**Background**

A consumer electronics brand wants a foldable GPS camera quadcopter for hobby pilots, made for it under contract. Buyers carry it on trips, film with it, and use it to drop small objects such as a line or a toy parachute. They replace damaged blades and swap batteries themselves. The handset and the battery charger are separate products. Volume is 60,000 aircraft a year.

**Goals**

- Hold position outdoors by satellite, and near the ground without it.
- Sense obstacles on four sides in flight. The sensors must be protected and the back smooth when the aircraft is carried.
- Send live video to the handset on 5 GHz. The camera tilts from level to straight down within 2 seconds, and its picture must be shielded from rotor vibration.
- Carry 40 g and release it on command. The load hangs on a ring of up to 18 mm outside diameter, of wire up to 2 mm thick.
- Hover for 22 minutes on one battery, without a load.
- Unfold and fold by hand, without tools. The arms must stay open at full thrust.

**Constraints**

- Ready to fly, without a load, it must weigh less than 250 g, to stay in the lightest class.
- Folded, it must fit a carrying case of 265 × 125 × 90 mm inside.
- A hand or a hard landing may put 10 N on any one motor. Nothing may break.
- The battery comes out for charging on the brand's 7.4 V two-cell balance charger. It must not go in the wrong way round.
- It flies in dry weather at up to 40 °C and lands on hard, level ground. The tilting camera must stay at least 5 mm off the ground.
- Blades must be replaceable with a small screwdriver.

# The design

Heights below count from a datum 6 mm above the ground. The nose points to −y and the aircraft's left is +x.

**What the brief fixes**

1. **Lift.** I budget 246 g, so with 40 g the weight is 0.286 × 9.81 = 2.8 N. I want well over 1.5 times that for climbing and gusts. Four rotors of 1.3 N give 5.2 N, or over 1.8 times.
2. **Blows.** 10 N on a motor about 92 mm from its hinge makes 0.92 N m. This sizes the hinge.

**Getting four rotors into the case**

3. **Arms fold along the flanks.** The front pair swings back by 115°, the rear pair forward by 110°. The rotors are 143 mm across and must overlap the other arms in plan, so the rear motors sit 18 mm lower.
4. **All four hinges lean forward by 4.5°.** On upright hinges the rear blades, whose tops reach almost 39, would strike the front arms' undersides at 30.3. Mounting the rear motors another 9 mm lower would cure that, but the open rear pods would then be only 9 mm off the ground, or 14 mm with the legs lengthened for the ring, and straight arms would put their hinges below the keel. With the lean, a rear motor drops only as it folds: 133 mm × tan 4.5° = 10 mm. The front motors rise as much.
5. **Blades turn on their own screws.** Each rotor has two glass-filled nylon blades on pivots 8 mm apart. A one-piece rotor would fold as small, but it would not give way on contact, and one chipped tip would scrap both blades.

**A hinge that locks without a catch**

6. **Pin.** A 2.5 × 13 mm steel pin runs through the arm's knuckle into both shells. The blow puts 920 / 10.6 = 87 N on each end, or 16 MPa in the ABS.
7. **Stop and pawl.** A tooth on the knuckle meets a solid block in the top shell. 10 N sideways gives 120 N there, about 21 MPa. A greased acetal pawl rides in a notch placed 4.5° past the stop, so it presses the arm onto the stop. A thumb catch would hold the arm too, but folding would then take a second hand.
8. **Holding torque.** The spring gives about 8 N after the shells yield a little: 8 N × tan 38° × 3.8 mm = 24 mN m. On a front arm at full thrust, the motor's reaction (13 mN m) and the lean (1.3 N × sin 4.5° × 78 mm = 8 mN m) both try to fold it. That makes 21 mN m, so the margin is thin.
9. **Arm section.** Each arm is an ABS channel with 1.1 mm walls, closed from below by a cover keyed to both flanks, so that it resists twist as a box. The speed controller lies inside, which leaves three feed wires to cross the hinge.

**Power**

10. **Motors.** A 1503 outrunner of 2,500 rpm/V gives 3.8 mN m per ampere. Hover needs 6 mN m at 6,000 rpm. Full thrust needs 13 mN m at 8,800 rpm, or 3.5 A, which the controller allows for seconds.
11. **Battery.** Two 1,300 mAh cells hold 9.6 Wh. The case slides in from the tail, and its bevelled lower edges match the bay's mouth, so it doesn't enter upside down. A sprung tongue latches it.

**Camera, sensors and load**

12. **Camera.** A geared stepper lies on the tilt axis inside the housing, and its flatted shaft is keyed in the yoke. It gives 8 mN m. Even 10 g held 5 mm off the axis needs only 0.5 mN m. Four hollow silicone balls of about 0.27 N/mm carry the 10 g gimbal: √(1,080 / 0.010) / 2π = 52 Hz, well under the rotors' 100 to 147 Hz.
13. **Obstacle head.** Eyes fixed under the deck would face the climbing back, which reaches 62.6 at the tail. A fixed turret would see over it but would stand exposed in the case. A lead-screw actuator therefore raises the head by 22 mm, to an eye height of about 68, and its lid lies flush when it is down. Two hollow pins stay guided over 14 mm when raised.
14. **Release.** A 2 mm pin crosses a slot in the belly, and a small servo draws it 5 mm aft. The slot's walls carry the load. The servo meets only friction, under 0.3 N for 40 g, against its 1.5 N.
15. **Radios and heat.** The satellite module sits in the nose, over 40 mm from the battery plug. The video module also holds a downward camera, by which the aircraft keeps its place near the ground. It gives off 1.5 W, so its heat sink stands up through the keel, in air from vents under the chin.

**Making 60,000 a year**

- Shells, nose cap, frame, tray, head, button strip, arms, covers, camera housing and mount, and battery case: ABS, injection moulded, with walls mostly 1.05 to 1.15 mm for mass. The parting lines follow the shells' rims.
- Leaning hinge holes: drilled in jigs, since they don't lie in the draw. They are 2.5 mm in the lower body (push fit), 2.55 mm in the arm (running fit) and 2.6 mm in the top shell, so that it finds all four pins.
- Lenses, tail windows and light guide: moulded polycarbonate. Blades: moulded PA6-GF30, in two hands. Pawls: moulded acetal.
- Dampers: silicone, pressed round a core pin.
- Blade screws: cold headed, thread rolled, hardened. Detent springs: coiled.
- Boards: one main, one light, one battery and four arm boards, etched and reflowed.
- Bought: motors, cells, camera, satellite, video and obstacle modules, actuators, switch, battery plug and socket, nose lamps, heat sink, pins, aerials, feet and standard screws. The 13 mm hinge pins are not a stock length and are ordered to size.

**Wires**

- Arm feeds are 1.1 mm thick. Moulded forks grip them beside each hinge, and they enter the knuckle low, under the folding tooth.
- Camera leads leave through a hollow trunnion.
- Most signal leads run in lanes beside the main board. They end in small plugs.

**Assembly**

1. Build the arms, camera, head, belly tray, nose, battery and top shell (with its button and lights) as separate groups.
2. Hang the gimbal under the bare lower body, while the dampers' tails can be gripped from above.
3. Stand the hinge pins in the lower body. Add aerials, frame, satellite module and head, then the main board.
4. Plug in the leads that hang through the keel, and close the belly tray and the nose.
5. Drop the arms on their pins, press their wires into the forks and plug them in. Add springs and pawls.
6. Lower the top shell along the pins, and drive six screws from below. The two at the waist hold the seam against the pawl springs.
7. Fit the blades and slide in the battery.

For service, blades come off from above with one screw each. The belly tray opens with four screws, but the release servo's lead still ties it to the main board. An arm needs the top shell off.

**Check against the brief**

- **Under 250 g: missed on present estimates.** The budget is 246 g, but the pieces and wires add up to about 258 g. Cells of 1,000 mAh must replace the 1,300 mAh ones, which saves about 51 g × 300 / 1,300 = 12 g but costs flight time. Bought units' masses are estimates, so the 246 g that remain must be proved by weighing the first article.
- **40 g load: met,** at 1.8 times the weight. **Ring: met;** the slot is 20.4 mm wide at its narrowest, with 2.8 mm over the pin. An 18 mm ring hangs about 3 mm below the feet, though, so with it the aircraft has to start from the hand, with fingers near the blades. The legs must therefore grow by 5 mm, which makes the folded height 84 mm and lifts the ring 2 mm off the ground; the load is then laid out behind the tail on a line, clear of the blades.
- **22 minutes: missed by the sum, and to be tested.** 9.6 Wh / 25 W = 23 minutes to empty, which leaves no reserve, and extra mass shortens it. A tenth kept for landing leaves 21 minutes, and with the lighter cells 7.4 Wh / 25 W × 0.9 = 16 minutes. To meet this and the 250 g limit together takes 25 W × 22 / 60 / 0.9 = 10.2 Wh, so cells of about 1,380 mAh and some 12 g off the other parts. That stays open until you answer the question below.
- **Folded size: met,** at about 238 × 110 × 79 mm, or 84 mm high on the longer legs, in a case of 265 × 125 × 90 mm, with the blades laid in line with the arms. Loose blades can swing out well beyond that, so the case must hold them.
- **10 N on a motor: to be tested.** The worst corner, the lower body's rim behind a front hinge, is estimated at 28 MPa against 42 MPa for a blow. A lasting 5 N there would reach its limit; thrust is 1.3 N.
- **Arms stay open: to be tested.** When new, the pawl gives 24 against 21 mN m. As the plastic creeps the spring falls to about 7 N and the margin goes. The arm could then lift off its stop, though it leaves the notch only at about 50 mN m. All four rotors must be reversed: the motors' reaction then turns toward the stops, and at full thrust 13 − 8 = 5 mN m holds a front arm open even without the pawl. The two hands of blade change places, so their fit when folded must be checked, and so must the arms' hold while a motor brakes, which turns its reaction round.
- **Folding by hand: met,** 50 mN m / 90 mm = 0.6 N at the motor.
- **Tilt: met,** 90° at 60°/s = 1.5 s, of 2 s allowed. **Ground clearance: met,** 6 mm at the lowest point of the swing against the 5 mm asked, and 11 mm once the legs grow. **Vibration: to be tested.**
- **Position hold, four-side sensing and video: to be tested** in flight. The eyes see only with the head raised. **Sensors protected and back smooth when carried: met;** with the head down, the eyes lie 4 to 10 mm under the deck and the lid is flush.
- **40 °C: to be tested.** The arm boards may reach 90 to 95 °C at rated torque, and full current is for seconds only. ABS softens at about that heat, so before release the boards must be made to run cooler, or the arms and covers moulded in a plastic that stands more, such as PC/ABS.
- **Battery not the wrong way round: met.** Upside down the bevels stop it, and turned end for end it has no socket for the plug. **Blade replacement: met,** with one cross-recessed screw per blade, reached from above.
- **Charging: to be tested** with the brand's charger, which needs a lead that fits the battery's four-pole socket.
- **Hinge play:** an arm's end can rock by 1.5 to 2 mm. The play lets the top shell drop over four pins at once, but what it does to the flight control and the picture is still open. If flight tests show harm, the holes in the top shell and arms must be drilled closer to the pin.

The model that follows still has the short legs, the old rotor directions, the heavier cells and ABS arms round the hot boards. It can't be released until all four are dealt with, the first two for safety, the third for the 250 g limit and the fourth so that the arms don't soften. Would you accept about 16 minutes of hover to stay in the lightest class?

design.py (build123d, millimetres) builds the pieces and their assembly, and ends with product, the parts list, where each made piece names the folder of its shop programs. Its other words: bodies: what moves as one, the first standing still; joins: how the copies of a body hold; joints: a tree, each at 0 in the pose drawn; stops: copies that meet at the end of a range; followers: pushed along until they touch; springs: their two ends; cables: drawn only; order: each copy with the way it comes from, and how far; show: about six seconds of the product at work; limbs: a latch, tab or flap that bends as part of its piece; yearly: how many are made in a year; spec: the ratings, loads, sizes and flows of such a product; drives: what moves each axis; tools: tool points with their payload; balances: it walks, flies, swims or balances. Part 1 of 4:

FILE: design.py
import math
from collections import namedtuple
from functools import cache

from build123d import *


# ---------------------------------------------------------------- sizes
# The nose points to -y, the aircraft's left is +x. Outlines list the left half only. Heights count from a datum that the legs hold 6 above the floor.
WALL, RIB, PLAY, DRAFT = 1.1, 1.1, 0.15, 1.0
SKIN = 1.15  # the top shell and the lower body's flanks, along which the melt runs furthest
FAR = 130  # reach of cutting bodies
CORNER, ROOT = 0.5, 0.3  # radii inside: where walls meet, and at the roots of ribs
SHUT_OFF = 3  # lean of an opening's edge beside which the halves of the mould shut on each other

# Screws: shank, length, pilot hole, clearance hole, boss, well for the head
Screw = namedtuple("Screw", "d length pilot clear boss well")
SHELL_SCREW = Screw(1.7, 5, 1.35, 2.0, 3.7, 3.9)
SMALL_SCREW = Screw(1.4, 4, 1.1, 1.7, 3.2, 3.2)

# Skin
KEEL, SHELF = 10, 30.5  # underside of the lower body, and its rim
CROWN_AXIS = -65  # the deck is turned about a fore-and-aft axis at this height
DECK = [(-91, 36.8), (-85, 40.8), (-78, 44), (-65, 47.3), (-52, 50.1), (-39, 52.6), (-26, 54.7), (-13, 56.4), (6, 58.3), (26, 60.4), (46, 62), (68, 62.6)]
# y, crease (x, z), valley (x, z), height at the shoulder's edge
SHOULDER_EDGE = 37
SHOULDER = [(-91, 15.6, 35.6, 17, 34.6, 32), (-78, 16.8, 42.7, 20.8, 39.9, 35.2), (-65, 18, 45.9, 25, 42.4, 39), (-52, 19.3, 48.5, 26, 44.3, 41.5),
            (-39, 20.6, 50.8, 27, 46.2, 43.3), (-26, 21.7, 52.7, 27.8, 48, 45.3), (-13, 22, 54.4, 28, 49.6, 46.8), (2, 22, 55.9, 28, 51, 48)]
CHEEK = [(16, -87), (32.4, -71.4), (36.4, -57), (37.3, -42), (36.8, -22.5), (24.6, 0.5)]  # plan at the rim
CHEEK_BACK = [(36.6, -22.5, 45.8), (29, -11, 45), (22, -13, 54.4)]  # the facet that ends the shoulder
WAIST, LEDGE, BEVEL = 25.5, (24.2, 33), 0.42  # half width at the rim, top of the ledge, slope of the deck's edge
SPINE = [(-26, 20.6, 51.6), (-13, 21.8, 53.9), (0, 21.3, 54.9), (13, 20.6, 56.3), (26, 19.9, 57.7), (39, 19.2, 58.9), (52, 18.6, 59.5), (65, 18.2, 59.7)]
TAIL = [(40, -20), (40, 32), (20.2, 63.2)]
TAIL_DRAFT = 2
SIDE_RIB = [(22, 1.5, 38), (24.7, 10.5, 37.4), (24.3, 49, 41.5), (25, 9, 31.4), (25, 54, 31.4), (22.9, 4, 33), (20.3, 42, 47.5), (20.3, 56, 46), (21, 56, 33)]
HORN_TOP = (13, 62.6, -0.2)  # x, z and side slope of the flat on each tail corner
HORN = [(11.9, 57), (17, 49.2), (21.8, 55.3), (18.9, 62)]
HORN_FOOT = [(23.1, 55.3, 35), (20.6, 42.5, 46), (18.6, 43, 58.6), (19.6, 62.7, 35), (8, 55, 61)]
TAIL_WINDOW, PANE = [(13.4, 56.8), (17, 51.1), (20.4, 55.4), (18.3, 60.3)], 1.1
PANE_POCKET = (2.2, 0.5)  # length and depth
LUG = [(24.5, 32.8), (35.2, 38.6), (37.1, 40.2), (37.8, 42.4), (37.6, 52.4), (37, 54.3), (35.4, 55.8), (21, 64)]  # plan of the rear hinge lugs at their widest
LUG_TOP, LUG_CHAMFER = 31, 1.5
STEP_Y = (32.3, 33.2)  # the joint between the shells steps down to the lugs
LUG_SLOT = [(28.2, 28), (45, 28), (45, 70), (29.4, 70), (29.4, 56)]
FOLD_RECESS, FOLD_PLAY, FRONT_SLOT = 28.8, 0.35, (-52.4, -32.8)  # the flanks are sunk, so that the folded front arms lie under the shoulders
NOSE_SEAM, SEAM_RADII = [(6, -78.4), (17.2, -76.7), (30.2, -59), (44, -54)], [70, 9, 6, 1]
NOSE_HEM = [(16, 30.7), (24, 24.5), (45, 24.5)]  # lower edge of the nose cap, seen from ahead
NOSE_PANEL = (29, 5.4, 34.5, 0.3)  # width, height, centre, depth
NOSE_LAMP = [(21.3, 34.6), (24.6, 26.6), (31.5, 27.6), (31.5, 35.1)]  # seen from ahead
LED_AT = (27, -69.5, 31.6)
HATCH_WIDTH, HATCH_Y, HATCH_RADII, SEAM = 33.6, (-54.5, -14.8), (15.5, 4.2), 0.25
# Seams open locally, so that the vestige of a gate passes: behind the hatch, and over each nose lens
GATE_RELIEF, HATCH_GATE, LENS_GATE, LENS_GATE_X = 0.4, 3, 1.6, 29  # depth; widths of the gates
BUTTON_Y, BUTTON_D, BUTTON_GAP = -4, 8.4, 0.5
STRIP_WIDTH, STRIP_END, STRIP_ROOT, STRIP_DEPTH = 3.2, 57.5, 13, 2.2
DOTS, DOT_D, DOT_PLAY = [21.4 + 5.8 * k for k in range(6)], 1.6, 0.2  # the play takes up the scatter of two mouldings along the row
TUB = [(25.5, -53.5), (28.7, -48), (28.7, -9), (25.3, 0), (25.3, 38)]  # plan of the lower body under its rim
CHIN = (-37, 14.5)  # the keel rises from this y to this height at the front wall
SIDE_PANEL, SIDE_PORT = (15.5, 30, 13.5, 24), (8.5, 20.5, 2.2)  # y0, y1, z0, z1; y, z, diameter
NOSE_FLOOR_Y = -82.5
# A point near each corner that is rounded inside the top shell: one along the spine, two in the shoulder, four round the tail wall
SHELL_CORNERS = [(19.5, 17, 56), (22.5, -6, 48), (31, -34, 44.5), (19, 61.5, 40), (18, 61, 55), (15, 61, 60), (0, 61, 61)]

# Folding hinges: all four lean forward, so that the rear rotors fold under the front arms
LEAN = 4.5
HINGE_AXIS = Vector(0, -math.sin(math.radians(LEAN)), math.cos(math.radians(LEAN)))
KNUCKLE_R, KNUCKLE_H, KNUCKLE_ROOF, END_PLAY = 5.8, 8, 1.7, 0.1
HINGE_D, HINGE_LENGTH, HINGE_BOSS, HINGE_SUNK, HINGE_LEAD_IN = 2.5, 13, 5.4, 2.55, 0.15
HINGE_BORE, HINGE_PILOT, DRILL_POINT = 2.55, 1.5, 118  # cored, then drilled in a jig to a running fit in the arm
HINGE_SOCKET = {-1: 2.5, 1: 2.6}  # drilled in a jig: a push fit in the lower body, and play in the top shell, so that it finds all four pins
PIN_D, PIN_BOSS = 2, 4  # guide pins and drop pin
PIN_GROOVED, PIN_SLIP, PIN_GUIDE = 1.95, 2.04, 2.2  # holes: for a grooved pin, bonded, moulded running
# 10 N on a pod puts 120 N on a tooth and its stop: 21 MPa
TOOTH_R, OPEN_FACE, STOP_ANGLE, TOOTH_ANGLE, STOP_DEPTH, BRACE_ANGLE = 8.6, 95, 28, 36, 2.6, 45
MOUTH_START, MOUTH_H, FEED_LEVELS = 186, 5.1, (1.2, 2.35, 3.5)  # the wires enter the knuckle low, under the fold tooth and the stop
KNUCKLE_WEB, KNUCKLE_BLEND = 1.8, [(0, -3.2), (4.6, -3.2), (8.2, 1.4), (8.2, 5), (0, 5)]
FRONT_FORK, REAR_FORK, FORK = (22, -37.4), (19.2, 50.5), (2.4, 1.05, 1.2, 4.2)  # they grip the wires beside each hinge: length, slot, prong, depth
# A greased acetal pawl bears with 8 N on the flank of a notch. The notch lies past the stop, so the arm is pressed on its stop, open and folded
PAWL_R, PAWL_ANGLE, PAWL_H, PAWL_PLAY, PAWL_SPIGOT = (2.6, 5), 150, 2.4, 0.1, (1.3, 0.8)
NOSE_H, NOSE_TIP, NOSE_FLANK, NOTCH_BITE, NOTCH_PAST = 0.8, 1.2, 38, 0.65, 4.5  # height, tip radius and flank at mid radius; depth in the notch; degrees
POCKET_FLOOR, POCKET_WALL, POCKET_SHIFT = 1, 1, 0.07  # the pocket lies aside, with its play behind the pawl while the arm is open
SPRING_WIRE, SPRING_D, SPRING_COILS, SPRING_FREE = 0.45, 2.3, 4.75, 5.3
PAWL_MID = sum(PAWL_R) / 2
SPRING_FITTED = KNUCKLE_H + END_PLAY + NOTCH_BITE - NOSE_H - PAWL_H - POCKET_FLOOR

# Arms of the left side. hand: +1 folds clockwise seen from above.
Arm = namedtuple("Arm", "pivot heading hand sweep motor bottom top pod_top root heel lamp mouth_end")
FRONT = Arm((33.5, -40, 32.2), -28.5, -1, 115, (112, -85), 30.3, 41.4, 40.6, 10, 2, 35, 286)
REAR = Arm((31.5, 46, 13.2), 22, 1, 110, (114, 87), 12, 24.5, 22.5, 15.5, 6, 24, 244)
ARM_WIDTHS, NECK_WIDTH, ARM_CHAMFER, ARM_WALL, COVER = (14.6, 12.2), 12.8, 1.4, 1.1, 1.05
ARM_ROOM_START, NECK_WINDOW, HEEL_WALL = 6.8, (9.5, 17.5, 2.6, 7), (0.7, -0.9, 0)
POD_D, POD_RECESS, POD_FLOOR, POD_CHAMFER = 19.4, (17.2, 2), 1.5, 0.4
COVER_KEY = (1.3, 0.8)  # length, reach from the flank
ARM_LENS = (11, 7, 3.2)  # foot, top, height
ESC = (32, 9.2, 0.8)  # arm board
ESC_LIFT, ESC_PAST_LAMP, ESC_NOTCH, ESC_RIBS = 1.4, 5, (-9, 1.5, 1), (-7, 3)
ESC_PAD_X, ESC_WIRES = 14.7, (-1.8, 0, 1.8)
LENS_BRIDGES = (1.5, 2.9)  # from the lamps, which hang between them

# Motors and blades; heights from the motor's seat
BELL_D, BELL_Z, STATOR_D, SHAFT_D = 18.5, (2.4, 9.5), 15, 2
MOTOR_BASE, MOTOR_SCREW_R, MOTOR_SCREW_ANGLES = (16, 2.8), 6, (0, 120, 240)
MOTOR_TUBE, MOTOR_BEARING, STATOR_Z = (6, 7.6), (5, 2.5), (4.2, 7.2)
POST_R, POST_D, POST_TOP = 4, 6.4, 14.7
BLADE_BOSS, BLADE_CUP, BLADE_BORE, BLADE_MARK = (7.2, 3.5), (5.3, 1.7), 3.2, (8.5, -0.5, 2.8, 0.25)  # the raised ring: x, y, diameter, height
POST_LEAD_IN = 0.5  # takes the end of the rolled thread
BLADE_SCREW = (4.4, 1.1, 3, 1.9, 2, 3.6)  # head and its height, shoulder and its length, thread and its length
# x, leading edge (y, z), trailing edge (y, z), thickness
BLADE = [(1.5, -2.9, 2.2, 2.9, 1.1, 1.5), (6, -4.4, 2.7, 4.5, -0.8, 1.4), (13, -6.1, 2.9, 7.8, -2.3, 1.2), (22, -7.3, 2.8, 11.4, -2.9, 1.1), (32, -7.5, 2.2, 13, -3.1, 1),
         (43, -7, 1.2, 11.5, -2.9, 1), (54, -6, 0.5, 8.2, -2.4, 0.9), (61, -4.6, 0.1, 5.3, -2, 0.9), (65.5, -3.2, -0.3, 2.9, -1.6, 0.9), (67.5, -1.8, -0.7, 0.9, -1.3, 0.9)]
BLADE_EDGE, CAMBER = 0.7, 0.04
# name, arm, side, turning (+1 anticlockwise from above), heading of the pivots, lag of each blade
Rotor = namedtuple("Rotor", "name arm side spin angle lags")
ROTORS = [Rotor("front left", FRONT, 1, -1, 139, (101, 101)), Rotor("front right", FRONT, -1, 1, 320, (20, 18)),
          Rotor("rear left", REAR, 1, 1, 30, (92, 87)), Rotor("rear right", REAR, -1, -1, 141, (106, 106))]

# Camera; the housing is drawn about its tilt axis
TILT_AT = (0, -68, 14)
CAMERA = (31, 14.4, 10.5, 5.5)  # width, height, depth ahead of and behind the axis
BEZEL, LENS_D, LENS_RING = (24.4, 13.6, 12), 6.6, 10.4
TRUNNION, TRUNNION_PLAY = (5.6, 3.4, 2.4), 0.3  # diameter, bore, length
TILT_MOTOR = (6, -3.5, 13)  # diameter, ends along the axis
CAMERA_SCREWS, CAMERA_SCREW_SEAT = [(-9.5, 4.9), (8.3, -4.9)], 1.6
YOKE_GAP, YOKE_R, YOKE_Y, YOKE_Z = 15.8, 8.5, -64, (9.3, 23.5)
YOKE_SCREW, YOKE_CABLE, KEY_X, KEY_FLATS = (17.9, -58), (-19.9, -66), 19, 1.5
# Hollow balls of 30 Shore A, 0.27 N/mm each: the 10 g gimbal resonates at 52 Hz, and 32 Hz sideways; the rotors turn at 100 to 147 Hz
DAMPERS, DAMPER, DAMPER_WALL = [(11.5, -75), (11.5, -60.5)], (3.6, 7.7, 5.4, 0.8), 0.5  # neck, belly, flange and its height
DAMPER_TAIL = (1.4, 2, 5.8)  # diameter, height of the head's cone, reach above the nose floor

# Inside
FRAME_Z, FRAME_HALF, FRAME_Y = 33.2, 18.4, (-75.5, 58)
FRAME_LEGS = [(20.4, -33), (20.4, 26)]
SHELL_SCREWS = [(31.5, -54.2), (25.2, 57.3), (25, -9.5)]  # at cheek, tail and waist; the last keeps the seam shut against the pawls' springs
NOSE_SCREW = (19.3, -77.4)
PACK, BAY_END, BAY_GUIDE = (34, -9.2, 71, 12, 32.9), 65, 1.25  # width, y0, y1, z0, z1
PACK_KEY, PACK_LEAD_IN, SILL_LEAD_IN = 2, 1.2, 0.8  # the lower long edges are bevelled, and so is the bay's mouth: upside down the pack doesn't enter
GRIPS, GRIP = [BAY_END + 1.7 * k for k in range(3)], (1.1, 0.5)  # ribs for finger and thumb: width, height
WELD_RIDGE, WELD_RIDGES = (0.4, 0.3, 8), [PACK[1] + 3 + 11 * k for k in range(7)]  # foot, height, length
PACK_GATE_X = 12  # both halves are gated in the nose, clear of the plug's columns
PACK_WALL, PACK_SPLIT, PACK_PLAY, CELL, CELL_SWELL = 1.05, 25, 0.3, (30, 60, 8), 1
PACK_BOARD, PACK_BOARD_Y, CELL_Y, CELL_TAB_X = (30, 18, 0.8), -2.6, 1.8, 10.5
PACK_FLOOR = PACK[3] + PACK_WALL
PACK_BOARD_Z = PACK_FLOOR + PACK_BOARD[1] / 2
# The barb catches by 0.9 with 0.4 of end play, and clears by 0.3 under 5 N
LATCH = (14, 45, 61.3, 1.2)  # width, root, catch, barb
LATCH_THICK, LATCH_ANGLE, LATCH_STOP = 1.8, 4.3, 2.3  # the case's wall stops the tongue before it is overbent
CONTACTS, CONTACT = [-4.5, -1.5, 1.5, 4.5], (0.6, 5, 3)
PLUG_FLANGE, PLUG_COLUMN = (8.2, 1.2, 32), (7.15, 9.5, -13.7, -9.4)  # reach, thickness, top; x0, x1, y0, y1 at the top
MAIN_BOARD, MAIN_AT, MAIN_HOLES = (36, 70, 0.8), (0, 22, 38), [(14.6, -9.6), (14.6, 53.6)]
MAIN_RESTS = [(16.6, y) for y in (2, 22, 42)]
LIGHT_BOARD, LIGHT_AT, LIGHT_HOLES = (19, 63, 0.8), (0, 22.5, 50), [(6.8, BUTTON_Y), (-6.8, BUTTON_Y), (-5.6, 44)]
LIGHT_STEM = (-7.8, 5.8, 1)  # the board is narrower behind the switch: x0, x1, from y
SWITCH_HEIGHT, BUTTON_TRAVEL, BUTTON_PLAY, GUIDE_BAR = 2.5, 0.2, 0.3, 1.3
SWITCH_TOP = LIGHT_AT[2] + LIGHT_BOARD[2] + SWITCH_HEIGHT
GPS, GPS_Y = (18, 6), -66
HEAD_Y, HEAD_FLOOR_Z, HEAD_INSET, LID_LEAD_IN, LIFT = -33, 40, 0.9, 0.45, 22
HEAD_SCREWS, SENSOR_SCREWS, SENSOR_Z = [(10.6, -20.9), (-8, -45.4)], [(7.5, -40.5), (-7.5, -25.5)], 42.8
EYE_Z, EYE_D, EYE_TILT, EYE_WINDOW = 45.8, 4.2, 8, 6.4  # raised and tilted up, a beam of 10 degrees each way passes over the tail and the rotors
HEAD_CABLE, EYE_WAYS, HEAD_WINDOWS = (5, -19.6), (0, 90, 180, 270), [(-4.5, 4.5, -50, -38), (-5, 8, -29.5, -23), (-12, -0.5, -22.4, -18.2)]
WELL_INSET, WELL_WALL, WELL_TOP, WELL_DRAFT = 0.35, 1.05, 55.5, 0.7
GUIDE_AT, GUIDE_LENGTH, GUIDE_WALL, GUIDE_TOP, GUIDE_BUSH, GUIDE_WAIST = (12.6, -27.5), 40, 0.2, 43.7, (25.5, HEAD_FLOOR_Z), 2.15  # raised, the pins are still guided over 14 mm
ACTUATOR, ACTUATOR_SCREW_X, ACTUATOR_LEAD_Z, ROD_D, ROD_FOOT = (14, 7, 28), 4.5, 21, 3, 1.2
TRAY_Z, TRAY_TOP, TRAY_BOTTOM = 1.5, [(17, -37), (21.5, -32.5), (21.5, 36), (17.5, 40)], [(15, -34), (17.6, -31.4), (17.6, 34.6), (15.2, 37)]
TRAY_GATE = (3, 1)  # width and depth, on a pad at the rear wall
TRAY_SCREWS, FEET, FOOT = [(13.6, -17), (13.6, 23)], [(13.6, -29.6), (10, 32.8)], (5, 1.5)
LEG_H, LEG_D, LEG_DRAFT = 6, 6, 6  # the tilting camera clears the ground by 6.3, or by 9 degrees of pitch
VENTS, VENT = [-10 + 3.4 * k for k in range(7)], (3.4, 1.6)
VIDEO, VIDEO_AT, VIDEO_SCREWS, FLOW_D = (20, 24, 0.8), (0, -18, 6.6), [(7.8, -27.6), (-7.8, -8.4)], 5.4
SHIELD, SINK, SINK_Y, SINK_FINS = (12, 1.8), (14, 6, 1.2), -21.5, (6, 0.7)  # width, height; side, height, base; number, thickness
VIDEO_SOCKETS = {"ribbon": (-8.55, -18.8, 8, 4.3), "camera": (-8.55, -26, 5, 1.5), "aerial": (8.55, -21, 2.9, 1.3)}  # x, y, length, height
DROP_Z, DROP_SLOT, DROP_TRAVEL, DROP_PIN = 6.2, (20.6, 3), 5, (-3, 12)  # the slot takes rings up to 20 across
SERVO, SERVO_Y, SERVO_SCREWS, SERVO_EAR_Z = (13, 21, 6), 5, [(8.6, 10), (-8.6, 17)], 6.6
DROP_CABLE, SINK_WINDOW = (19.5, 15.4), (-11.2, 11.2, -29, -14.2)
KEEL_WINDOWS = [SINK_WINDOW, (-8, 8, 3.5, 20), (-8, 8, 22, 38), (11, 16.4, -7, 19), (-16.4, -11, -7, 19), (11, 16.4, 27, 37), (-16.4, -11, 27, 37)]
CHIN_VENTS, CHIN_VENT = [2 + 4 * k for k in range(4)], (2, -50, -40)  # they lead air to the heat sink: width, y0, y1
AIR_INLET = (-6.5, 6.5, -78, -56)  # in the nose floor, over the camera
AERIAL, AERIAL_AT = (18, 7, 0.3), (-22, 21)

# Sockets on the main board: x, y, turn
SOCKETS = {"front left": (13.2, 0, 90), "front right": (-13.2, 0, 270), "rear left": (12, 44, 90), "rear right": (-12, 44, 270),
           "left lamp": (14.2, 8.8, 90), "drop": (14.2, DROP_CABLE[1], 90), "satellite": (14.2, 24.2, 90),
           "right lamp": (-14.2, 8.8, 90), "tilt": (-14.2, 16, 90), "video": (-14.2, 25.7, 90),
           "obstacle": (5, -5, 0), "lift": (-5, -5, 0), "lights": (0, 52, 0), "aerial": (-5, 44, 0)}
POWER_PITCH, POWER_SOCKET, SIGNAL_SOCKET, AERIAL_SOCKET = 2.5, 7, 4.3, 1.3  # heights above the board
PLUG_WAY, PLUG_PITCH, HEAD_POLES = (3.2, 5.6), 1, 5  # passes an SH plug of four poles; the obstacle sensor's plug has more
PLUG_Y, LIGHT_LEAD_Y, CABLE_LANE, HEAD_LANE = PACK[1] - 1.9, 0.5, 19.1, 18.3
LIGHT_LEAD_X, LIGHT_POLES = [1.5 * (k - 2.5) for k in range(6)], 8  # the lead's holes in the light board; its plug leaves the last two poles empty


# ---------------------------------------------------------------- helpers
def polar(r, angle):
    return r * math.cos(math.radians(angle)), r * math.sin(math.radians(angle))


def both(points):
    """Points of the left side with their twins on the right; a half outline becomes a whole one."""
    return [*points, *((-p[0], *p[1:]) for p in reversed(points))]


def inset(points, by):
    """An outline moved inward, with sharp corners."""
    turn = math.copysign(1, sum(a[0] * b[1] - a[1] * b[0] for a, b in zip(points, [*points[1:], points[0]])))
    out = []
    for a, b, c in zip([points[-1], *points], points, [*points[1:], points[0]]):
        u, v = (Vector(b) - Vector(a)).normalized(), (Vector(c) - Vector(b)).normalized()
        shift = Vector(-u.Y - v.Y, u.X + v.X) * (turn * by / (1 + u.dot(v)))
        out.append((b[0] + shift.X, b[1] + shift.Y))
    return out


def oblong(x0, x1, y0, y1):
    return [(x0, y0), (x1, y0), (x1, y1), (x0, y1)]


def bar(a, b, width):
    """The outline of a rib from a to b."""
    side = (Vector(b) - Vector(a)).normalized().rotate(Axis.Z, 90) * (width / 2)
    return [(p.X, p.Y) for p in (Vector(a) - side, Vector(b) - side, Vector(b) + side, Vector(a) + side)]


def prism(points, z0, z1, draft=DRAFT, on=Plane.XY, at=None):
    """A drafted prism that narrows from z0 toward z1. The outline holds at z0, or at the height given."""
    slope = math.tan(math.radians(draft)) * math.copysign(1, z1 - z0)
    rings = [[(*p, z) for p in inset(points, slope * (z - (z0 if at is None else at)))] for z in (z0, z1)]
    return Solid.make_loft([Wire.make_polygon([on.from_local_coords(p) for p in ring]) for ring in rings], ruled=True)


def slab(x0, x1, y0, y1, z0, z1, draft=0):
    return prism(oblong(x0, x1, y0, y1), z0, z1, draft)


def post(x, y, z0, z1, d, draft=0.8, on=Plane.XY):
    """A drafted boss from its root z0 to its tip z1, or a cored hole from its mouth to its floor; d holds at z1."""
    foot = Plane(on.from_local_coords((x, y, z0)), z_dir=on.z_dir * math.copysign(1, z1 - z0))
    if not draft:
        return Solid.make_cylinder(d / 2, abs(z1 - z0), foot)
    return Solid.make_cone(d / 2 + abs(z1 - z0) * math.tan(math.radians(draft)), d / 2, abs(z1 - z0), foot)


def hole(x, y, z0, z1, d, on=Plane.XY):
    return post(x, y, z0, z1, d, 0, on)


def lead_in(x, y, z, way, d, size=0.3, on=Plane.XY):
    """The chamfer at the mouth z of a hole that runs up (+1) or down (-1)."""
    return post(x, y, z - way * 0.1, z + way * size, d, 45, on)


def pilot(x, y, z, screw, depth=6):
    """A cored hole for a tapping screw, running up from z, with its lead-in."""
    return post(x, y, z - 1, z + depth, screw.pilot - 0.08).fuse(lead_in(x, y, z, 1, screw.pilot + 0.05))


def facets(points, wall=0):
    """The faceted body over some corner points, less a wall."""
    body = ConvexPolyhedron(points, mode=Mode.PRIVATE).solid()
    for face in body.faces() if wall else []:
        body = body.split(Plane(face).offset(-wall), keep=Keep.BOTTOM)
    return body


def coved(room, open_way, radius=CORNER):
    """A hollow with its corners rounded, all but those round its mouth, which looks up (+1) or down (-1)."""
    mouth = room.faces().sort_by(Axis.Z)[-1 if open_way > 0 else 0].edges()
    sharp = lambda edge: (n := [face.normal_at(edge @ 0.5) for face in room.faces() if edge in face.edges()])[0].get_angle(n[-1]) > 5
    return room.fillet(radius, (room.edges() - mouth).filter_by(sharp))


def footed(body, z, radius=ROOT):
    """A rib or boss that stands on a plate's face at z, or hangs from it, with its root rounded."""
    way = math.copysign(1, body.center().Z - z)
    whole = slab(-FAR, FAR, -FAR, FAR, z, z - way * WALL).fuse(body)
    face = whole.faces().filter_by(Plane.XY).filter_by_position(Axis.Z, z - 0.01, z + 0.01).sort_by(SortBy.AREA)[-1]
    roots = [edge for wire in face.inner_wires() for edge in wire.edges()]
    return whole.fillet(radius, roots).split(Plane((0, 0, z), z_dir=(0, 0, way)))


def under(plane):
    return slab(-FAR, FAR, -FAR, FAR, -FAR, 0).moved(plane.location)


def twin(shape):
    return shape.mirror(Plane.YZ)


def pair(shape):
    return [shape, twin(shape)]


def sector(r0, r1, a0, a1, steps=1):
    angles = [a0 + (a1 - a0) * k / steps for k in range(steps + 1)]
    return [*(polar(r1, a) for a in angles), *(polar(r0, a) for a in reversed(angles))]


def rounded(points, radii, z0, z1, draft=0, on=Plane.XY):
    """A drafted prism with rounded corners; outline and radii hold at z0."""
    wires = []
    for z in (z0, z1):
        by = abs(z - z0) * math.tan(math.radians(draft))
        corners = inset(points, by)
        face = Face(Wire.make_polygon([(*p, z) for p in corners]))
        for corner, r in zip(corners, radii if isinstance(radii, list) else [radii] * len(corners)):
            face = face.fillet_2d(r - by, [face.vertices().sort_by_distance((*corner, z))[0]])
        wires.append(face.outer_wire().moved(on.location))
    if not draft:
        return Solid.extrude(Face(wires[0]), on.z_dir * (z1 - z0))
    return Solid.make_loft(wires, ruled=True)


def plug_way(x, y, z0, z1, across=False, poles=4):
    thick, wide = PLUG_WAY[0], PLUG_WAY[1] + (poles - 4) * PLUG_PITCH
    a, b = (wide, thick) if across else (thick, wide)
    return rounded(oblong(x - a / 2, x + a / 2, y - b / 2, y + b / 2), 0.5, z0, z1)


def wire_fork(x, y, z0, z1, turn):
    """Two prongs from z0 whose slot, with its floor at z1, grips three wires one over another"""
    long, slot, prong, deep = FORK
    block = slab(-long / 2, long / 2, -slot / 2 - prong, slot / 2 + prong, z1 + deep, z0, -0.6)
    mouth = prism(both([(slot / 2, z1), (slot / 2 + 0.04, z1 + deep - 0.4), (slot / 2 + 0.4, z1 + deep + 0.1)]), -long, long, 0, ALONG_X)
    return block.cut(mouth).moved(Location((x, y, 0), (0, 0, turn)))


ALONG_Y = Plane((0, 0, 0), x_dir=(1, 0, 0), z_dir=(0, -1, 0))  # outlines in (x, z), heights toward the nose
ALONG_X = Plane.YZ  # outlines in (y, z), heights toward the left


# ---------------------------------------------------------------- the skin
@cache
def deck(wall=0):
    """All that lies under the crowned deck."""
    slopes = [(b[1] - a[1]) / (b[0] - a[0]) for a, b in zip([DECK[0], *DECK], [*DECK[1:], DECK[-1]])]
    line = [Vector(0, y, z - wall * math.hypot(1, s)) for (y, z), s in zip(DECK, slopes)]
    low = [line[-1], Vector(0, line[-1].Y, 0), Vector(0, line[0].Y, 0), line[0]]
    profile = Face(Wire([Edge.make_spline(line), *(Edge.make_line(a, b) for a, b in zip(low, low[1:]))]))
    axis = Axis((0, 0, CROWN_AXIS), (0, 1, 0))
    return Solid.revolve(profile.rotate(axis, -32), 64, axis)


def deck_height(y):
    (y0, z0), (y1, z1) = next(span for span in zip(DECK, DECK[1:]) if span[1][0] >= y)
    return z0 + (z1 - z0) * (y - y0) / (y1 - y0)


def lofted(rows, wall):
    """A smooth body along y through half sections (y, [(x, z), ...]), less a wall."""
    return Solid.make_loft([Wire.make_polygon([(x, y, z) for x, z in inset(both(half), wall)]) for y, half in rows])


@cache
def shoulders(wall=0):
    rows, out, rise = [], 43, 5
    for y, xa, za, xv, zv, edge in SHOULDER:
        beyond = zv + (edge - zv) * (out - xv) / (SHOULDER_EDGE - xv)
        rows.append((y, [(out, 15), (out, beyond), (xv, zv), (xa - rise * (xv - xa) / (za - zv), za + rise)]))
    return lofted(rows, wall)


def cheek_plan(wall=0):
    return prism(inset(both(CHEEK), wall), 12, 70, 0.6, at=SHELF)


def hinge(arm, lift=0):
    """The plane square to a left hinge, some way above the knuckle's underside; x along the open arm."""
    heading = Vector(*polar(1, arm.heading))
    return Plane(arm.pivot, x_dir=heading - HINGE_AXIS * heading.dot(HINGE_AXIS), z_dir=HINGE_AXIS).offset(lift)


def height_on(plane, x, y):
    return plane.origin.Z - (plane.z_dir.X * (x - plane.origin.X) + plane.z_dir.Y * (y - plane.origin.Y)) / plane.z_dir.Z


LUG_SPLIT = hinge(REAR, KNUCKLE_H + END_PLAY + PLAY)  # the shells part here round the rear hinges


@cache
def lugs(wall=0):
    outline = both(LUG)
    widest = [(x, y, height_on(LUG_SPLIT, x, y)) for x, y in outline]
    shoulder = [(*p, LUG_TOP - LUG_CHAMFER * 1.5) for p in inset(outline, 0.25)]
    top = [(math.copysign(abs(x) - LUG_CHAMFER * (abs(x) > 30), x), y, LUG_TOP) for x, y in inset(outline, 0.4)]
    return facets([*widest, *shoulder, *top, *((*p, KEEL) for p in inset(outline, 0.6))], wall)


@cache
def skin(wall=0):
    """Head, spine and lugs as one body, less a wall."""
    back = Plane(Face(Wire.make_polygon(CHEEK_BACK)))
    behind = slab(-FAR, FAR, -FAR, FAR, -wall, FAR).moved(back.location)
    head = (shoulders(wall) & cheek_plan(1.15 * wall)).cut(behind).cut(twin(behind))
    spine = lofted([(y, [(WAIST + 0.2, 15), (WAIST, SHELF + 0.4), LEDGE, (x, z), (3, z + (x - 3) * BEVEL)]) for y, x, z in SPINE], wall)
    spine &= prism(inset(both(TAIL), 1.15 * wall), 16, 70, TAIL_DRAFT, at=SHELF)
    return (head.fuse(spine) & deck(wall)).fuse(lugs(1.25 * wall))


def horn_plane():
    x, z, slope = HORN_TOP
    return Plane((x, 0, z), x_dir=(1, 0, slope), z_dir=(-slope, 0, 1))


def upper_zone(lift=0):
    """All that lies above the joint between the shells."""
    y0, y1 = STEP_Y
    line = [(-FAR, SHELF), (y0, SHELF), (y1, height_on(LUG_SPLIT, 0, y1)), (FAR, height_on(LUG_SPLIT, 0, FAR)), (FAR, FAR), (-FAR, FAR)]
    return prism([(y, z + lift) for y, z in line], -FAR, FAR, 0, ALONG_X)


def nose_zone(gap=0):
    """All that lies ahead of the nose cap's seam."""
    side = [(x, y + gap) for x, y in NOSE_SEAM]
    outline = [(side[-1][0], -FAR), *reversed(side), *((-x, y) for x, y in side), (-side[-1][0], -FAR)]
    return rounded(inset(outline, -0.3), [1, *reversed(SEAM_RADII), *SEAM_RADII, 1], 10, 60, 0.6)


def hatch_outline(by, z0, z1, draft=0):
    front, rear = HATCH_RADII
    return rounded(inset(oblong(-HATCH_WIDTH / 2, HATCH_WIDTH / 2, *HATCH_Y), by), [front - by] * 2 + [rear - by] * 2, z0, z1, draft)


def gate_relief(gate, x, edge):
    """The outline of a shallow notch in an opening's edge, beside a gate of the width given."""
    half = gate / 2 + 0.5
    return [(x + u, edge + v) for u, v in both([(half + 2 * GATE_RELIEF, -GATE_RELIEF), (half, GATE_RELIEF)])]


def strip_outline(gap, button_gap, z0, z1):
    w = STRIP_WIDTH / 2 + gap
    strip = prism(both([(w, BUTTON_Y), (w, STRIP_END - 6), (0.5 + gap, STRIP_END + gap)]), z0, z1, 0)
    neck = slab(-STRIP_WIDTH / 2 - button_gap, STRIP_WIDTH / 2 + button_gap, BUTTON_Y, BUTTON_Y + BUTTON_D / 2 + 1.5, z0, z1)
    return strip.fuse(neck, hole(0, BUTTON_Y, z0, z1, BUTTON_D + 2 * button_gap))


def pack_opening():
    half, sill = PACK[0] / 2 + PACK_PLAY, PACK[3] - 0.1
    waist = height_on(LUG_SPLIT, 0, BAY_END)
    return prism(both([(half - PACK_KEY, sill), (half, sill + PACK_KEY), (half + 0.25, waist), (half, FRAME_Z)]), -BAY_END - 5, -BAY_END + 6, 0, ALONG_Y)


# ---------------------------------------------------------------- arm geometry
def arm_place(arm, side):
    x, y, z = arm.pivot
    return Location((side * x, y, z), (0, 0, arm.heading if side > 0 else 180 - arm.heading))


def to_arm(arm, vector):
    """A direction of the left side in the arm's own axes, in which every arm folds clockwise."""
    v = Vector(vector).rotate(Axis.Z, -arm.heading)
    return Vector(v.X, arm.hand * v.Y, v.Z)


def arm_sizes(arm):
    """Motor centre along and across the arm, and the heights of underside and pod."""
    motor = to_arm(arm, Vector(arm.motor) - Vector(arm.pivot[:2]))
    return motor.X, motor.Y, arm.bottom - arm.pivot[2], arm.pod_top - arm.pivot[2]


def knuckle_plane(arm, lift=0):
    axis = to_arm(arm, HINGE_AXIS)
    return Plane((0, 0, 0), x_dir=Vector(1, 0, 0) - axis * axis.X, z_dir=axis).offset(lift)


def on_axis(arm, lift):
    return knuckle_plane(arm, lift).origin


def handed(shape, arm, side):
    return shape if arm.hand * side > 0 else shape.mirror(Plane.XZ)


def fitted(shape, arm, folded=0):
    """A body in an arm's own axes, brought to the left hinge."""
    return handed(shape, arm, 1).moved(arm_place(arm, 1)).rotate(Axis(arm.pivot, HINGE_AXIS), -arm.hand * folded)


def half_width(arm, x):
    length = arm_sizes(arm)[0]
    return (ARM_WIDTHS[0] + (ARM_WIDTHS[1] - ARM_WIDTHS[0]) * (x - arm.root) / (length - arm.root)) / 2


def beam(arm, wall=0, start=None, down=0):
    """The tapered beam with its chamfered back; with a start, only its plain length, reaching further down."""
    length, c, z0, pod = arm_sizes(arm)
    x0, end = arm.root, length - 5
    edge = lambda x, way: (x, c + way * half_width(arm, x))
    plan = [edge(x0 + 1.2, 1), (x0 - 0.3, c - 1.5), edge(x0 + 5.5, -1)] if start is None else [edge(start, 1), edge(start, -1)]
    plan += [edge(end, -1), edge(end, 1)]
    top = lambda x: arm.top - arm.pivot[2] + (pod - 0.3 - arm.top + arm.pivot[2]) * (x - x0) / (length - POD_D / 2 - x0)
    slope = math.tan(math.radians(DRAFT))
    ring = lambda by, z: [(x, y, z(x)) for x, y in inset(plan, by)]
    return facets([*ring(-down * slope, lambda x: z0 - down), *ring(9 * slope, lambda x: top(x) - ARM_CHAMFER), *ring(ARM_CHAMFER, top)], wall)


def neck(arm, wall=0, down=0):
    """The lower part of the arm that passes between the shells; its faces lie square to the hinge."""
    c, end = arm_sizes(arm)[1], arm.root + ARM_ROOM_START + 1 + wall
    plan = [(-1, c - NECK_WIDTH / 2), (end, c - NECK_WIDTH / 2), (end, c + NECK_WIDTH / 2), (arm.heel, c + NECK_WIDTH / 2), (-1, KNUCKLE_R - 1.2)]
    body = prism(inset(plan, wall), -8, 12, DRAFT, at=0)
    return body.split(knuckle_plane(arm, KNUCKLE_H - wall), keep=Keep.BOTTOM).split(knuckle_plane(arm, -down), keep=Keep.TOP)


def neck_room(arm, wall):
    """The neck's hollow, open below. The rear arms' offset heel carries the most, and has a thicker wall."""
    room = neck(arm, wall, 5)
    return room & room.moved(Pos(HEEL_WALL)) if arm is REAR else room


def between_seats(arm, shape, wall=0):
    return shape.split(knuckle_plane(arm, KNUCKLE_H - wall), keep=Keep.BOTTOM).split(knuckle_plane(arm), keep=Keep.TOP)


def knuckle_blend(arm, wall=0):
    """Fills the corner between a rear knuckle and its offset neck."""
    return [prism(inset(KNUCKLE_BLEND, wall), -3, 10, DRAFT, at=0)] if arm is REAR else []


def teeth(arm, reach=TOOTH_R):
    """The two shoulders on the knuckle that meet the stop block, open and folded. The second hangs over the wires."""
    fold_face, middle = OPEN_FACE + STOP_ANGLE + arm.sweep, on_axis(arm, KNUCKLE_H - STOP_DEPTH / 2)
    spans = [(OPEN_FACE - TOOTH_ANGLE, OPEN_FACE, 0), (fold_face, fold_face + TOOTH_ANGLE + 8, MOUTH_H)]
    return [between_seats(arm, prism(sector(4.9, reach, a0, a1, 2), -1.5, 9.5, 0.6, at=KNUCKLE_H).moved(Pos(middle.X, middle.Y))).split(knuckle_plane(arm, low), keep=Keep.TOP)
            for a0, a1, low in spans]


@cache
def arm_body(arm, wall=0):
    length, c, z0, pod = arm_sizes(arm)
    middle = on_axis(arm, KNUCKLE_H / 2)
    knuckle = between_seats(arm, post(middle.X, middle.Y, -2, 10, 2 * (KNUCKLE_R - wall) - 0.2, DRAFT), wall)
    x0, x1 = length - 15, length - 6
    flare = both([(half_width(arm, x0) - 0.2, x0), (7.4, x1)])
    blend = facets([(x, c + y, z) for by, z in ((0, z0), (0.2, pod - 2.2), (2, pod - 0.6)) for y, x in inset(flare, by)], wall)
    cup = post(length, c, z0 + wall, pod - wall, POD_D - 2 * wall, DRAFT)
    cup = cup.chamfer(POD_CHAMFER, None, cup.faces().sort_by(Axis.Z)[-1].edges())
    return beam(arm, wall).fuse(neck(arm, wall), knuckle, *(between_seats(arm, body, wall) for body in knuckle_blend(arm, wall)), blend, cup)


def arm_room(arm, wall):
    """The channel of beam and pod, open below."""
    length, c, z0, pod = arm_sizes(arm)
    ceiling = pod - POD_RECESS[1] - POD_FLOOR
    channel = beam(arm, wall, arm.root + ARM_ROOM_START - ARM_WALL, 4).cut(hole(length, c, ceiling - 0.2, pod + 2, POD_D + 0.6))
    return channel.fuse(post(length, c, z0 - 2, ceiling, POD_D - 2 * wall, DRAFT))


def knuckle_mouth(arm, more=0):
    """The notch by which the wires enter the knuckle, and the room under the fold tooth."""
    middle, end = on_axis(arm, KNUCKLE_H / 2), OPEN_FACE + STOP_ANGLE + arm.sweep + TOOTH_ANGLE + 10
    notch = lambda r, a0, a1: prism(inset(sector(r, TOOTH_R + 1.5, a0, a1, 3), -more), -2, 7, SHUT_OFF, at=MOUTH_H / 2)
    notches = [notch(2.5, MOUTH_START, arm.mouth_end)]
    if end > arm.mouth_end:
        notches.append(notch(4.5, arm.mouth_end - 5, end).cut(post(0, 0, 10, -3, 2 * (KNUCKLE_R - 0.2 - more))))
    return [body.moved(Pos(middle.X, middle.Y)).split(knuckle_plane(arm, MOUTH_H + more), keep=Keep.BOTTOM) for body in notches]


def knuckle_webs(arm, play=0):
    """Two webs as deep as the knuckle lead the pin's couple from the hub into the flank away from the wires"""
    flank = arm_sizes(arm)[1] + NECK_WIDTH / 2 - 0.4
    spans = [((0, 0), (arm.root + 5, flank)), ((0, 0), (arm.heel + 1.5, flank))] if arm is FRONT else [((-0.4, 0.4), (arm.root - 1.5, flank)), ((0, 0), polar(KNUCKLE_R, OPEN_FACE))]
    return [prism(bar(a, b, KNUCKLE_WEB + 2 * play), 10, -6, 0.6, at=0) for a, b in spans]


def cover_screws(arm):
    length, c = arm_sizes(arm)[:2]
    return [(arm.root + ARM_ROOM_START + 3.6, c + 2.6), (length - 13.5, c + 2.2), *((length + x, c + y) for x, y in (polar(MOTOR_SCREW_R, a) for a in (60, -60)))]


def esc_centre(arm):
    length, c, z0, _ = arm_sizes(arm)
    return length - arm.lamp + ESC_PAST_LAMP - ESC[0] / 2, c, z0 + COVER + ESC_LIFT


def cover_keys(arm, play=0):
    """Ribs inside both flanks that stand in notches of the cover, and pass the shear of a twist into it."""
    (length, c, z0, pod), ex, (long, deep) = arm_sizes(arm), esc_centre(arm)[0], COVER_KEY
    return [prism(inset(oblong(x - long / 2, x + long / 2, *sorted((c + way * (half_width(arm, x) - ARM_WALL - deep), c + way * 9))), -play), z0 - play, pod + 3, -0.6)
            for x in (arm.root + ARM_ROOM_START + 8, ex - 12.5, ex - 2, length - 16.8) for way in (1, -1)]


def lens_notch(gap, half):
    foot, top, high = ARM_LENS
    flank = (foot - top) / 2 / high
    return prism(inset(both([(foot / 2 + flank, -1), (top / 2, high)]), gap), -half, half, 0, ALONG_Y)


def pawl_place(arm):
    """The pawl's own axes: z upright from its underside, where the hinge's axis crosses its nose; x outward through its middle."""
    (x, y, _), (u, v) = on_axis(arm, KNUCKLE_H + END_PLAY), polar(PAWL_MID, PAWL_ANGLE)
    track = height_on(knuckle_plane(arm, KNUCKLE_H + END_PLAY), x + u, y + v)
    return Location((x, y, track + NOTCH_BITE - NOSE_H - PAWL_H), (0, 0, PAWL_ANGLE))


def spring_seat(arm):
    return (pawl_place(arm) * Pos(PAWL_MID, 0, -SPRING_FITTED)).position


def nose_section(depth):
    """Half the pawl's nose at mid radius, down from its tip: where the round ends, and where the flank ends."""
    across, drop = NOSE_TIP * math.sin(math.radians(NOSE_FLANK)), NOSE_TIP * (1 - math.cos(math.radians(NOSE_FLANK)))
    return (across, drop), (across + (depth - drop) / math.tan(math.radians(NOSE_FLANK)), depth)


def pawl_nose(radii, depth):
    """A ridge that widens with the radius, so that its flanks are the threads of a screw and bear along their length."""
    wires, ((u0, z0), (u1, z1)), tip = [], nose_section(depth), PAWL_H + NOSE_H
    for r in radii:
        a, b, top, c, d = (Vector(r, u * r / PAWL_MID, tip - z) for u, z in ((-u1, z1), (-u0, z0), (0, 0), (u0, z0), (u1, z1)))
        wires.append(Wire([Edge.make_line(a, b), Edge.make_three_point_arc(b, top, c), Edge.make_line(c, d), Edge.make_line(d, a)]))
    return Solid.make_loft(wires, ruled=True)


def pawl_outline(play=0):
    """Wider at its outer end, so that it goes in one way only."""
    (r0, r1), spread = PAWL_R, (nose_section(NOSE_H)[1][0] + 0.1) / PAWL_MID
    half = [(r0, r0 * spread), (r1 - 0.5, (r1 - 0.5) * spread), (r1, (r1 - 0.5) * spread - 0.4)]
    return inset([*((x, -y) for x, y in half), *reversed(half)], -play)


def pawl_boss(arm, way=1):
    """The wall round the pocket: outside the knuckle it narrows upward (+1), inside downward (-1)."""
    return prism(pawl_outline(POCKET_WALL), -8, 6, 0.6 * way, at=0 if way > 0 else -12).moved(pawl_place(arm))


def neck_window(arm, reach):
    x0, x1, z0, z1 = NECK_WINDOW
    face = arm_sizes(arm)[1] - NECK_WIDTH / 2
    return prism(oblong(x0, x1, z0, z1), reach - face, -face - ARM_WALL - 0.4, DRAFT, ALONG_Y, at=-face)


def arm_pockets(arm):
    """What is sunk into the arm from above: the motor's seat and the detent's pocket."""
    length, c, _, pod = arm_sizes(arm)
    pocket = prism(pawl_outline(PAWL_PLAY), PAWL_H + 2, -SPRING_FITTED, 0.5, at=0).moved(pawl_place(arm) * Pos(0, -POCKET_SHIFT))
    return [post(length, c, pod + 1, pod - POD_RECESS[1], POD_RECESS[0], DRAFT), pocket]

# ---------------------------------------------------------------- arms
@cache
def arm_blank(arm):
    """An arm as it leaves the mould, before its hinge is bored."""
    length, c, z0, pod = arm_sizes(arm)
    middle, (ex, ey, ez) = on_axis(arm, KNUCKLE_H / 2), esc_centre(arm)
    roof, ceiling = knuckle_plane(arm, KNUCKLE_H - KNUCKLE_ROOF), pod - POD_RECESS[1] - POD_FLOOR
    well = post(middle.X, middle.Y, -2, 10, 2 * (KNUCKLE_R - ARM_WALL) - 0.3, DRAFT)
    hubs = [post(middle.X, middle.Y, 10, -2, HINGE_D + 2.3), pawl_boss(arm, -1), *knuckle_webs(arm)]
    pad = post(middle.X, middle.Y, 10, 0, 2 * KNUCKLE_R + 3.5, 6).split(knuckle_plane(arm, MOUTH_H), keep=Keep.TOP)  # the roof is thicker round the hub
    seat = z0 + 2 * COVER + 0.2
    with BuildPart() as part:
        add(arm_body(arm))
        add([*teeth(arm), between_seats(arm, pawl_boss(arm))])
        # Channel for the wires and the speed controller
        add(arm_room(arm, ARM_WALL), mode=Mode.SUBTRACT)
        hollow = neck_room(arm, ARM_WALL).fuse(well, *knuckle_blend(arm, ARM_WALL)).split(roof, keep=Keep.BOTTOM).cut(pad)
        add(hollow.fuse(*knuckle_mouth(arm)).cut(*hubs), mode=Mode.SUBTRACT)
        add(post(middle.X, middle.Y, -2, 10, HINGE_PILOT - 0.1, 0.6), mode=Mode.SUBTRACT)
        # Bosses and keys for the cover, and ribs that hold the board down
        inside = beam(arm, ARM_WALL / 2)
        add([key & beam(arm, ARM_WALL / 2, arm.root + ARM_ROOM_START, 4) for key in cover_keys(arm)])
        add([post(x, y, pod + 3, seat, SMALL_SCREW.boss) & inside for x, y in cover_screws(arm)[:2]])
        add([post(x, y, ceiling + 0.3, seat, SMALL_SCREW.boss) for x, y in cover_screws(arm)[2:]])
        add([slab(ex + x - RIB / 2, ex + x + RIB / 2, *sorted((c + way * (ESC[1] / 2 - 0.7), c + way * 9)), ez + ESC[2], pod + 3, -0.6) & inside
             for x in ESC_RIBS for way in (1, -1)])
        add([pilot(x, y, seat, SMALL_SCREW, SMALL_SCREW.length) for x, y in cover_screws(arm)], mode=Mode.SUBTRACT)
        # Motor seat: three M1.6 on a 12 mm circle, room for the shaft's clip, a way for the leads
        add(arm_pockets(arm), mode=Mode.SUBTRACT)
        ways = [(*polar(MOTOR_SCREW_R, a), 1.8) for a in MOTOR_SCREW_ANGLES] + [(0, 0, 5), (-MOTOR_SCREW_R, 0, 3.8)]
        add([hole(length + x, c + y, ceiling - 0.5, pod, d) for x, y, d in ways], mode=Mode.SUBTRACT)
        add(lens_notch(0, 9).moved(Pos(length - arm.lamp, c, z0)), mode=Mode.SUBTRACT)
        if arm is REAR:
            add(neck_window(arm, 2), mode=Mode.SUBTRACT)
    return part.part


def make_arm(arm, side):
    with BuildPart() as part:
        add(arm_blank(arm))
        add([hole(0, 0, -1, KNUCKLE_H + 1, HINGE_BORE, knuckle_plane(arm)), lead_in(0, 0, 0, 1, HINGE_BORE, on=knuckle_plane(arm))], mode=Mode.SUBTRACT)
    return handed(part.part, arm, side)


@cache
def cover_body(arm):
    """The plate that closes an arm from below; keyed to both flanks, it makes the channel a box against twist"""
    _, c, z0, _ = arm_sizes(arm)
    ex, _, ez = esc_centre(arm)
    step, fit = arm.root + ARM_ROOM_START + 0.1, ARM_WALL + PLAY
    tongue = neck_room(arm, fit).split(knuckle_plane(arm, COVER + 0.1), keep=Keep.BOTTOM).cut(*knuckle_webs(arm, PLAY)).solids().sort_by(SortBy.VOLUME)[-1]
    notch_x, notch, deep = ESC_NOTCH
    with BuildPart() as part:
        add(arm_room(arm, fit) & slab(step, FAR, -FAR, FAR, z0, z0 + COVER))
        add(tongue.split(knuckle_plane(arm, 0.1), keep=Keep.TOP) & slab(KNUCKLE_R + 0.8, step + 0.5, -FAR, FAR, -FAR, FAR))
        add(tongue & slab(step, step + 0.9, -FAR, FAR, z0 + 0.5, FAR))
        add(cover_keys(arm, PLAY), mode=Mode.SUBTRACT)
        # Wells for the screw heads
        add([post(x, y, z0 + 0.5, z0 + 2 * COVER + 0.2, SMALL_SCREW.well + 1.9, 3) for x, y in cover_screws(arm)])
        add([hole(x, y, z0 - 1, z0 + COVER + 0.2, SMALL_SCREW.well) for x, y in cover_screws(arm)], mode=Mode.SUBTRACT)
        add([hole(x, y, z0, z0 + 4, SMALL_SCREW.clear) for x, y in cover_screws(arm)], mode=Mode.SUBTRACT)
        # Rails under the board, and two horns in its notches
        add([slab(ex + x - 0.6, ex + x + 0.6, c - ESC[1] / 2 - 0.35, c + ESC[1] / 2 + 0.35, z0 + 0.5, ez) for x in (notch_x, ESC_RIBS[1])])
        add([slab(ex + notch_x - 0.6, ex + notch_x + 0.6, *sorted((c + way * (ESC[1] / 2 - deep + PLAY), c + way * (ESC[1] / 2 + 0.35))), ez - 0.2, ez + ESC[2]) for way in (1, -1)])
    return part.part


def make_arm_cover(arm, side):
    return handed(cover_body(arm), arm, side)


def make_arm_lens():
    """Two panes in the arm's flanks, on two bridges that lie over the cover; a side lamp under the board shines straight at each pane."""
    inner, outer, (near, far) = 5.45, 6.45, LENS_BRIDGES
    with BuildPart() as part:
        add(lens_notch(0.1, outer) & slab(-FAR, FAR, -FAR, FAR, 0, FAR))
        add([slab(-9, 9, -inner, inner, -1, COVER + 0.05), slab(-9, 9, -inner, inner, COVER + 1.25, 5)], mode=Mode.SUBTRACT)
        add([slab(-near, near, -inner, inner, -1, 5), *pair(slab(far, 9, -inner, inner, -1, 5))], mode=Mode.SUBTRACT)
    return part.part


def make_arm_board():
    length, width, thick = ESC
    x, notch, deep = ESC_NOTCH
    with BuildPart() as part:
        with BuildSketch():
            Rectangle(length, width)
            with Locations((x, width / 2), (x, -width / 2)):
                RectangleRounded(notch, 2 * deep, 0.5, mode=Mode.SUBTRACT)
        extrude(amount=thick)
    return part.part


def make_detent_pawl():
    """Stands on its spring in the knuckle's pocket, which still holds it by 1.6 mm with the spring free"""
    d, long = PAWL_SPIGOT
    with BuildPart() as part:
        with BuildSketch():
            Polygon(*pawl_outline(), align=None)
        extrude(amount=PAWL_H)
        add(pawl_nose(PAWL_R, NOSE_H) & prism(pawl_outline(), 0, 2 * PAWL_H, 0))
        add(post(PAWL_MID, 0, 0, -long, d - 0.1, 3))
    return part.part


def make_detent_spring():
    with BuildPart() as part:
        with BuildSketch():
            Circle(SPRING_D / 2)
            Circle(SPRING_D / 2 - SPRING_WIRE, mode=Mode.SUBTRACT)
        extrude(amount=SPRING_FITTED)
    return part.part


# ---------------------------------------------------------------- blades
def blade_section(row):
    """Leading edge, middle and trailing edge of the camber line."""
    x, y0, z0, y1, z1, _ = row
    return [Vector(x, y0, z0), Vector(x, (y0 + y1) / 2, (z0 + z1) / 2 + CAMBER * (y1 - y0)), Vector(x, y1, z1)]


def make_blade(spin):
    """A blade along +x that turns clockwise (-1) or anticlockwise (+1) seen from above."""
    wires = []
    for row in BLADE:
        (lead, middle, trail), thick = blade_section(row), (BLADE_EDGE + 0.1, row[5], BLADE_EDGE)
        centres = [lead + Vector(0, thick[0] / 2), middle, trail - Vector(0, thick[2] / 2)]
        normal = Vector(1, 0, 0).cross(trail - lead).normalized()
        top, bottom = ([p + normal * (way * t / 2) for p, t in zip(centres, thick)] for way in (1, -1))
        wires.append(Wire([Edge.make_three_point_arc(*arc) for arc in (top, (top[2], trail, bottom[2]), bottom[::-1], (bottom[0], lead, top[0]))]))
    wing, (x, y, d, high) = Solid.make_loft(wires), BLADE_MARK
    with BuildPart() as part:
        Cylinder(BLADE_BOSS[0] / 2, BLADE_BOSS[1], align=(Align.CENTER, Align.CENTER, Align.MIN))
        chamfer(part.edges().filter_by(GeomType.CIRCLE).sort_by(Axis.Z)[-1], 0.25)
        add([wing, wing.moved(Pos(0, 0, high)) & hole(x, y, -2, 5, d).cut(hole(x, y, -2, 5, d / 2))])
        with Locations((0, 0, BLADE_BOSS[1])):
            CounterBoreHole(BLADE_BORE / 2, BLADE_CUP[0] / 2, BLADE_BOSS[1] - BLADE_CUP[1], BLADE_BOSS[1] + 0.1)
    return part.part if spin < 0 else part.part.mirror(Plane.XZ)


def cross(span, width):
    a, b = span / 2, width / 2
    return [(a, -b), (a, b), (b, b), (b, a), (-b, a), (-b, b), (-a, b), (-a, -b), (-b, -b), (-b, -a), (b, -a), (b, -b)]


BLADE_SCREW_RECESS = (cross(2.2, 0.6), 0.9)


def blade_screw_profile(thread):
    head, high, shoulder, grip, _, length = BLADE_SCREW
    return [(0, -length), (thread / 2 - 0.2, -length), (thread / 2, -length + 0.3), (thread / 2, 0), (shoulder / 2, 0), (shoulder / 2, grip),
            (head / 2, grip), (head / 2, grip + high - 0.4), (head / 2 - 0.5, grip + high), (0, grip + high)]


def make_blade_screw():
    """A shoulder screw, M2, class 8.8: it seats on the post and leaves the blade free. At full speed the blade pulls with 43 N."""
    outline, depth = BLADE_SCREW_RECESS
    with BuildPart() as part:
        with BuildSketch(Plane.XZ):
            Polygon(*blade_screw_profile(BLADE_SCREW[4]), align=None)
        revolve(axis=Axis.Z)
        with BuildSketch(Plane.XY.offset(BLADE_SCREW[1] + BLADE_SCREW[3])):
            Polygon(*outline, align=None)
        extrude(amount=-depth, mode=Mode.SUBTRACT)
    return part.part


# ---------------------------------------------------------------- shells
def detent_seat(arm):
    """The top shell's half of a left hinge: pin boss, the pawl's track and the braced stop block, before they are trimmed to the skin"""
    seat = hinge(arm, KNUCKLE_H + END_PLAY)
    x, y, z = seat.origin
    turned = lambda points: [(x + p.X, y + p.Y) for p in (Vector(u, arm.hand * v).rotate(Axis.Z, arm.heading) for u, v in points)]
    hung = lambda outline, drop: prism(turned(outline), z + 16, z - 4, at=z).split(seat.offset(-drop), keep=Keep.TOP)
    reach, fold_face = TOOTH_R + 0.9, OPEN_FACE + STOP_ANGLE
    track = hung(sector(1.8, PAWL_R[1] + 0.1, PAWL_ANGLE - arm.sweep - 26, PAWL_ANGLE + 26, 8), 0)
    pads = post(x, y, z + 16, z - 2, HINGE_BOSS).split(seat, keep=Keep.TOP).fuse(track)
    block = hung(sector(KNUCKLE_R + 0.6, reach, OPEN_FACE - 8, fold_face + 8, 3), STOP_DEPTH)
    # Three spokes and a rim tie the block to the pin's boss; the teeth pass under them
    spoke = oblong(PAWL_MID, reach - 0.5, -RIB / 2, RIB / 2)
    braces = [hung([tuple(Vector(p).rotate(Axis.Z, a))[:2] for p in spoke], -0.3) for a in (BRACE_ANGLE, OPEN_FACE - 2, fold_face + 2)]
    braces.append(hung(sector(reach - RIB - 0.1, reach - 0.1, BRACE_ANGLE - 6, OPEN_FACE - 4, 4), -0.3))
    open_tooth, fold_tooth = teeth(arm, 2 * TOOTH_R)
    clear = [fitted(tooth.moved(Pos(to_arm(arm, HINGE_AXIS) * END_PLAY)), arm, angle) for tooth, angle in ((open_tooth, 0), (fold_tooth, arm.sweep))]
    return [pads, block.cut(*clear), *braces]


def detent_notches(arm):
    """The pawl's nose, screwed on past each stop along its own flank"""
    rise = math.radians(NOTCH_PAST) * PAWL_MID * math.tan(math.radians(NOSE_FLANK))
    nose = pawl_nose((PAWL_R[0] - 0.2, PAWL_R[1] + 0.8), NOSE_H + rise + 0.4)
    return [fitted(nose.moved(pawl_place(arm) * Location((0, 0, rise + 0.01), (0, 0, way * NOTCH_PAST))), arm, folded) for way, folded in ((1, 0), (-1, arm.sweep))]


def hinge_sockets(way):
    """Mouth and depth of the left pins' sockets in the top shell (+1) or the lower body (-1)"""
    lift, depth = (KNUCKLE_H + END_PLAY, HINGE_LENGTH - HINGE_SUNK - KNUCKLE_H) if way > 0 else (-END_PLAY, HINGE_SUNK - END_PLAY)
    return [(Plane(hinge(arm, lift).origin, z_dir=HINGE_AXIS * way), depth) for arm in (FRONT, REAR)]


def drilled(shell, way):
    """A shell with its four leaning sockets, which its mould can't form."""
    with BuildPart() as part:
        add(shell)
        for mouth, depth in hinge_sockets(way):
            r = HINGE_SOCKET[way] / 2
            drill = turned([(0, -0.1), (r + HINGE_LEAD_IN + 0.1, -0.1), (r, HINGE_LEAD_IN), (r, depth), (0, depth + r / math.tan(math.radians(DRILL_POINT / 2)))])
            add(pair(drill.moved(mouth.location)), mode=Mode.SUBTRACT)
    return part.part


def shell_screw_seats():
    """Where the three screws of each side enter the top shell."""
    (x0, y0), (x1, y1), (x2, y2) = SHELL_SCREWS
    return [(x0, y0, SHELF), (x1, y1, height_on(LUG_SPLIT, x1, y1) - 0.4), (x2, y2, SHELF)]


def fold_recess(wall=0):
    return prism(oblong(FOLD_RECESS - FOLD_PLAY - wall, 50, FRONT_SLOT[1] - wall, 4), 14, 60, 0.6 if not wall else -0.6, at=SHELF)
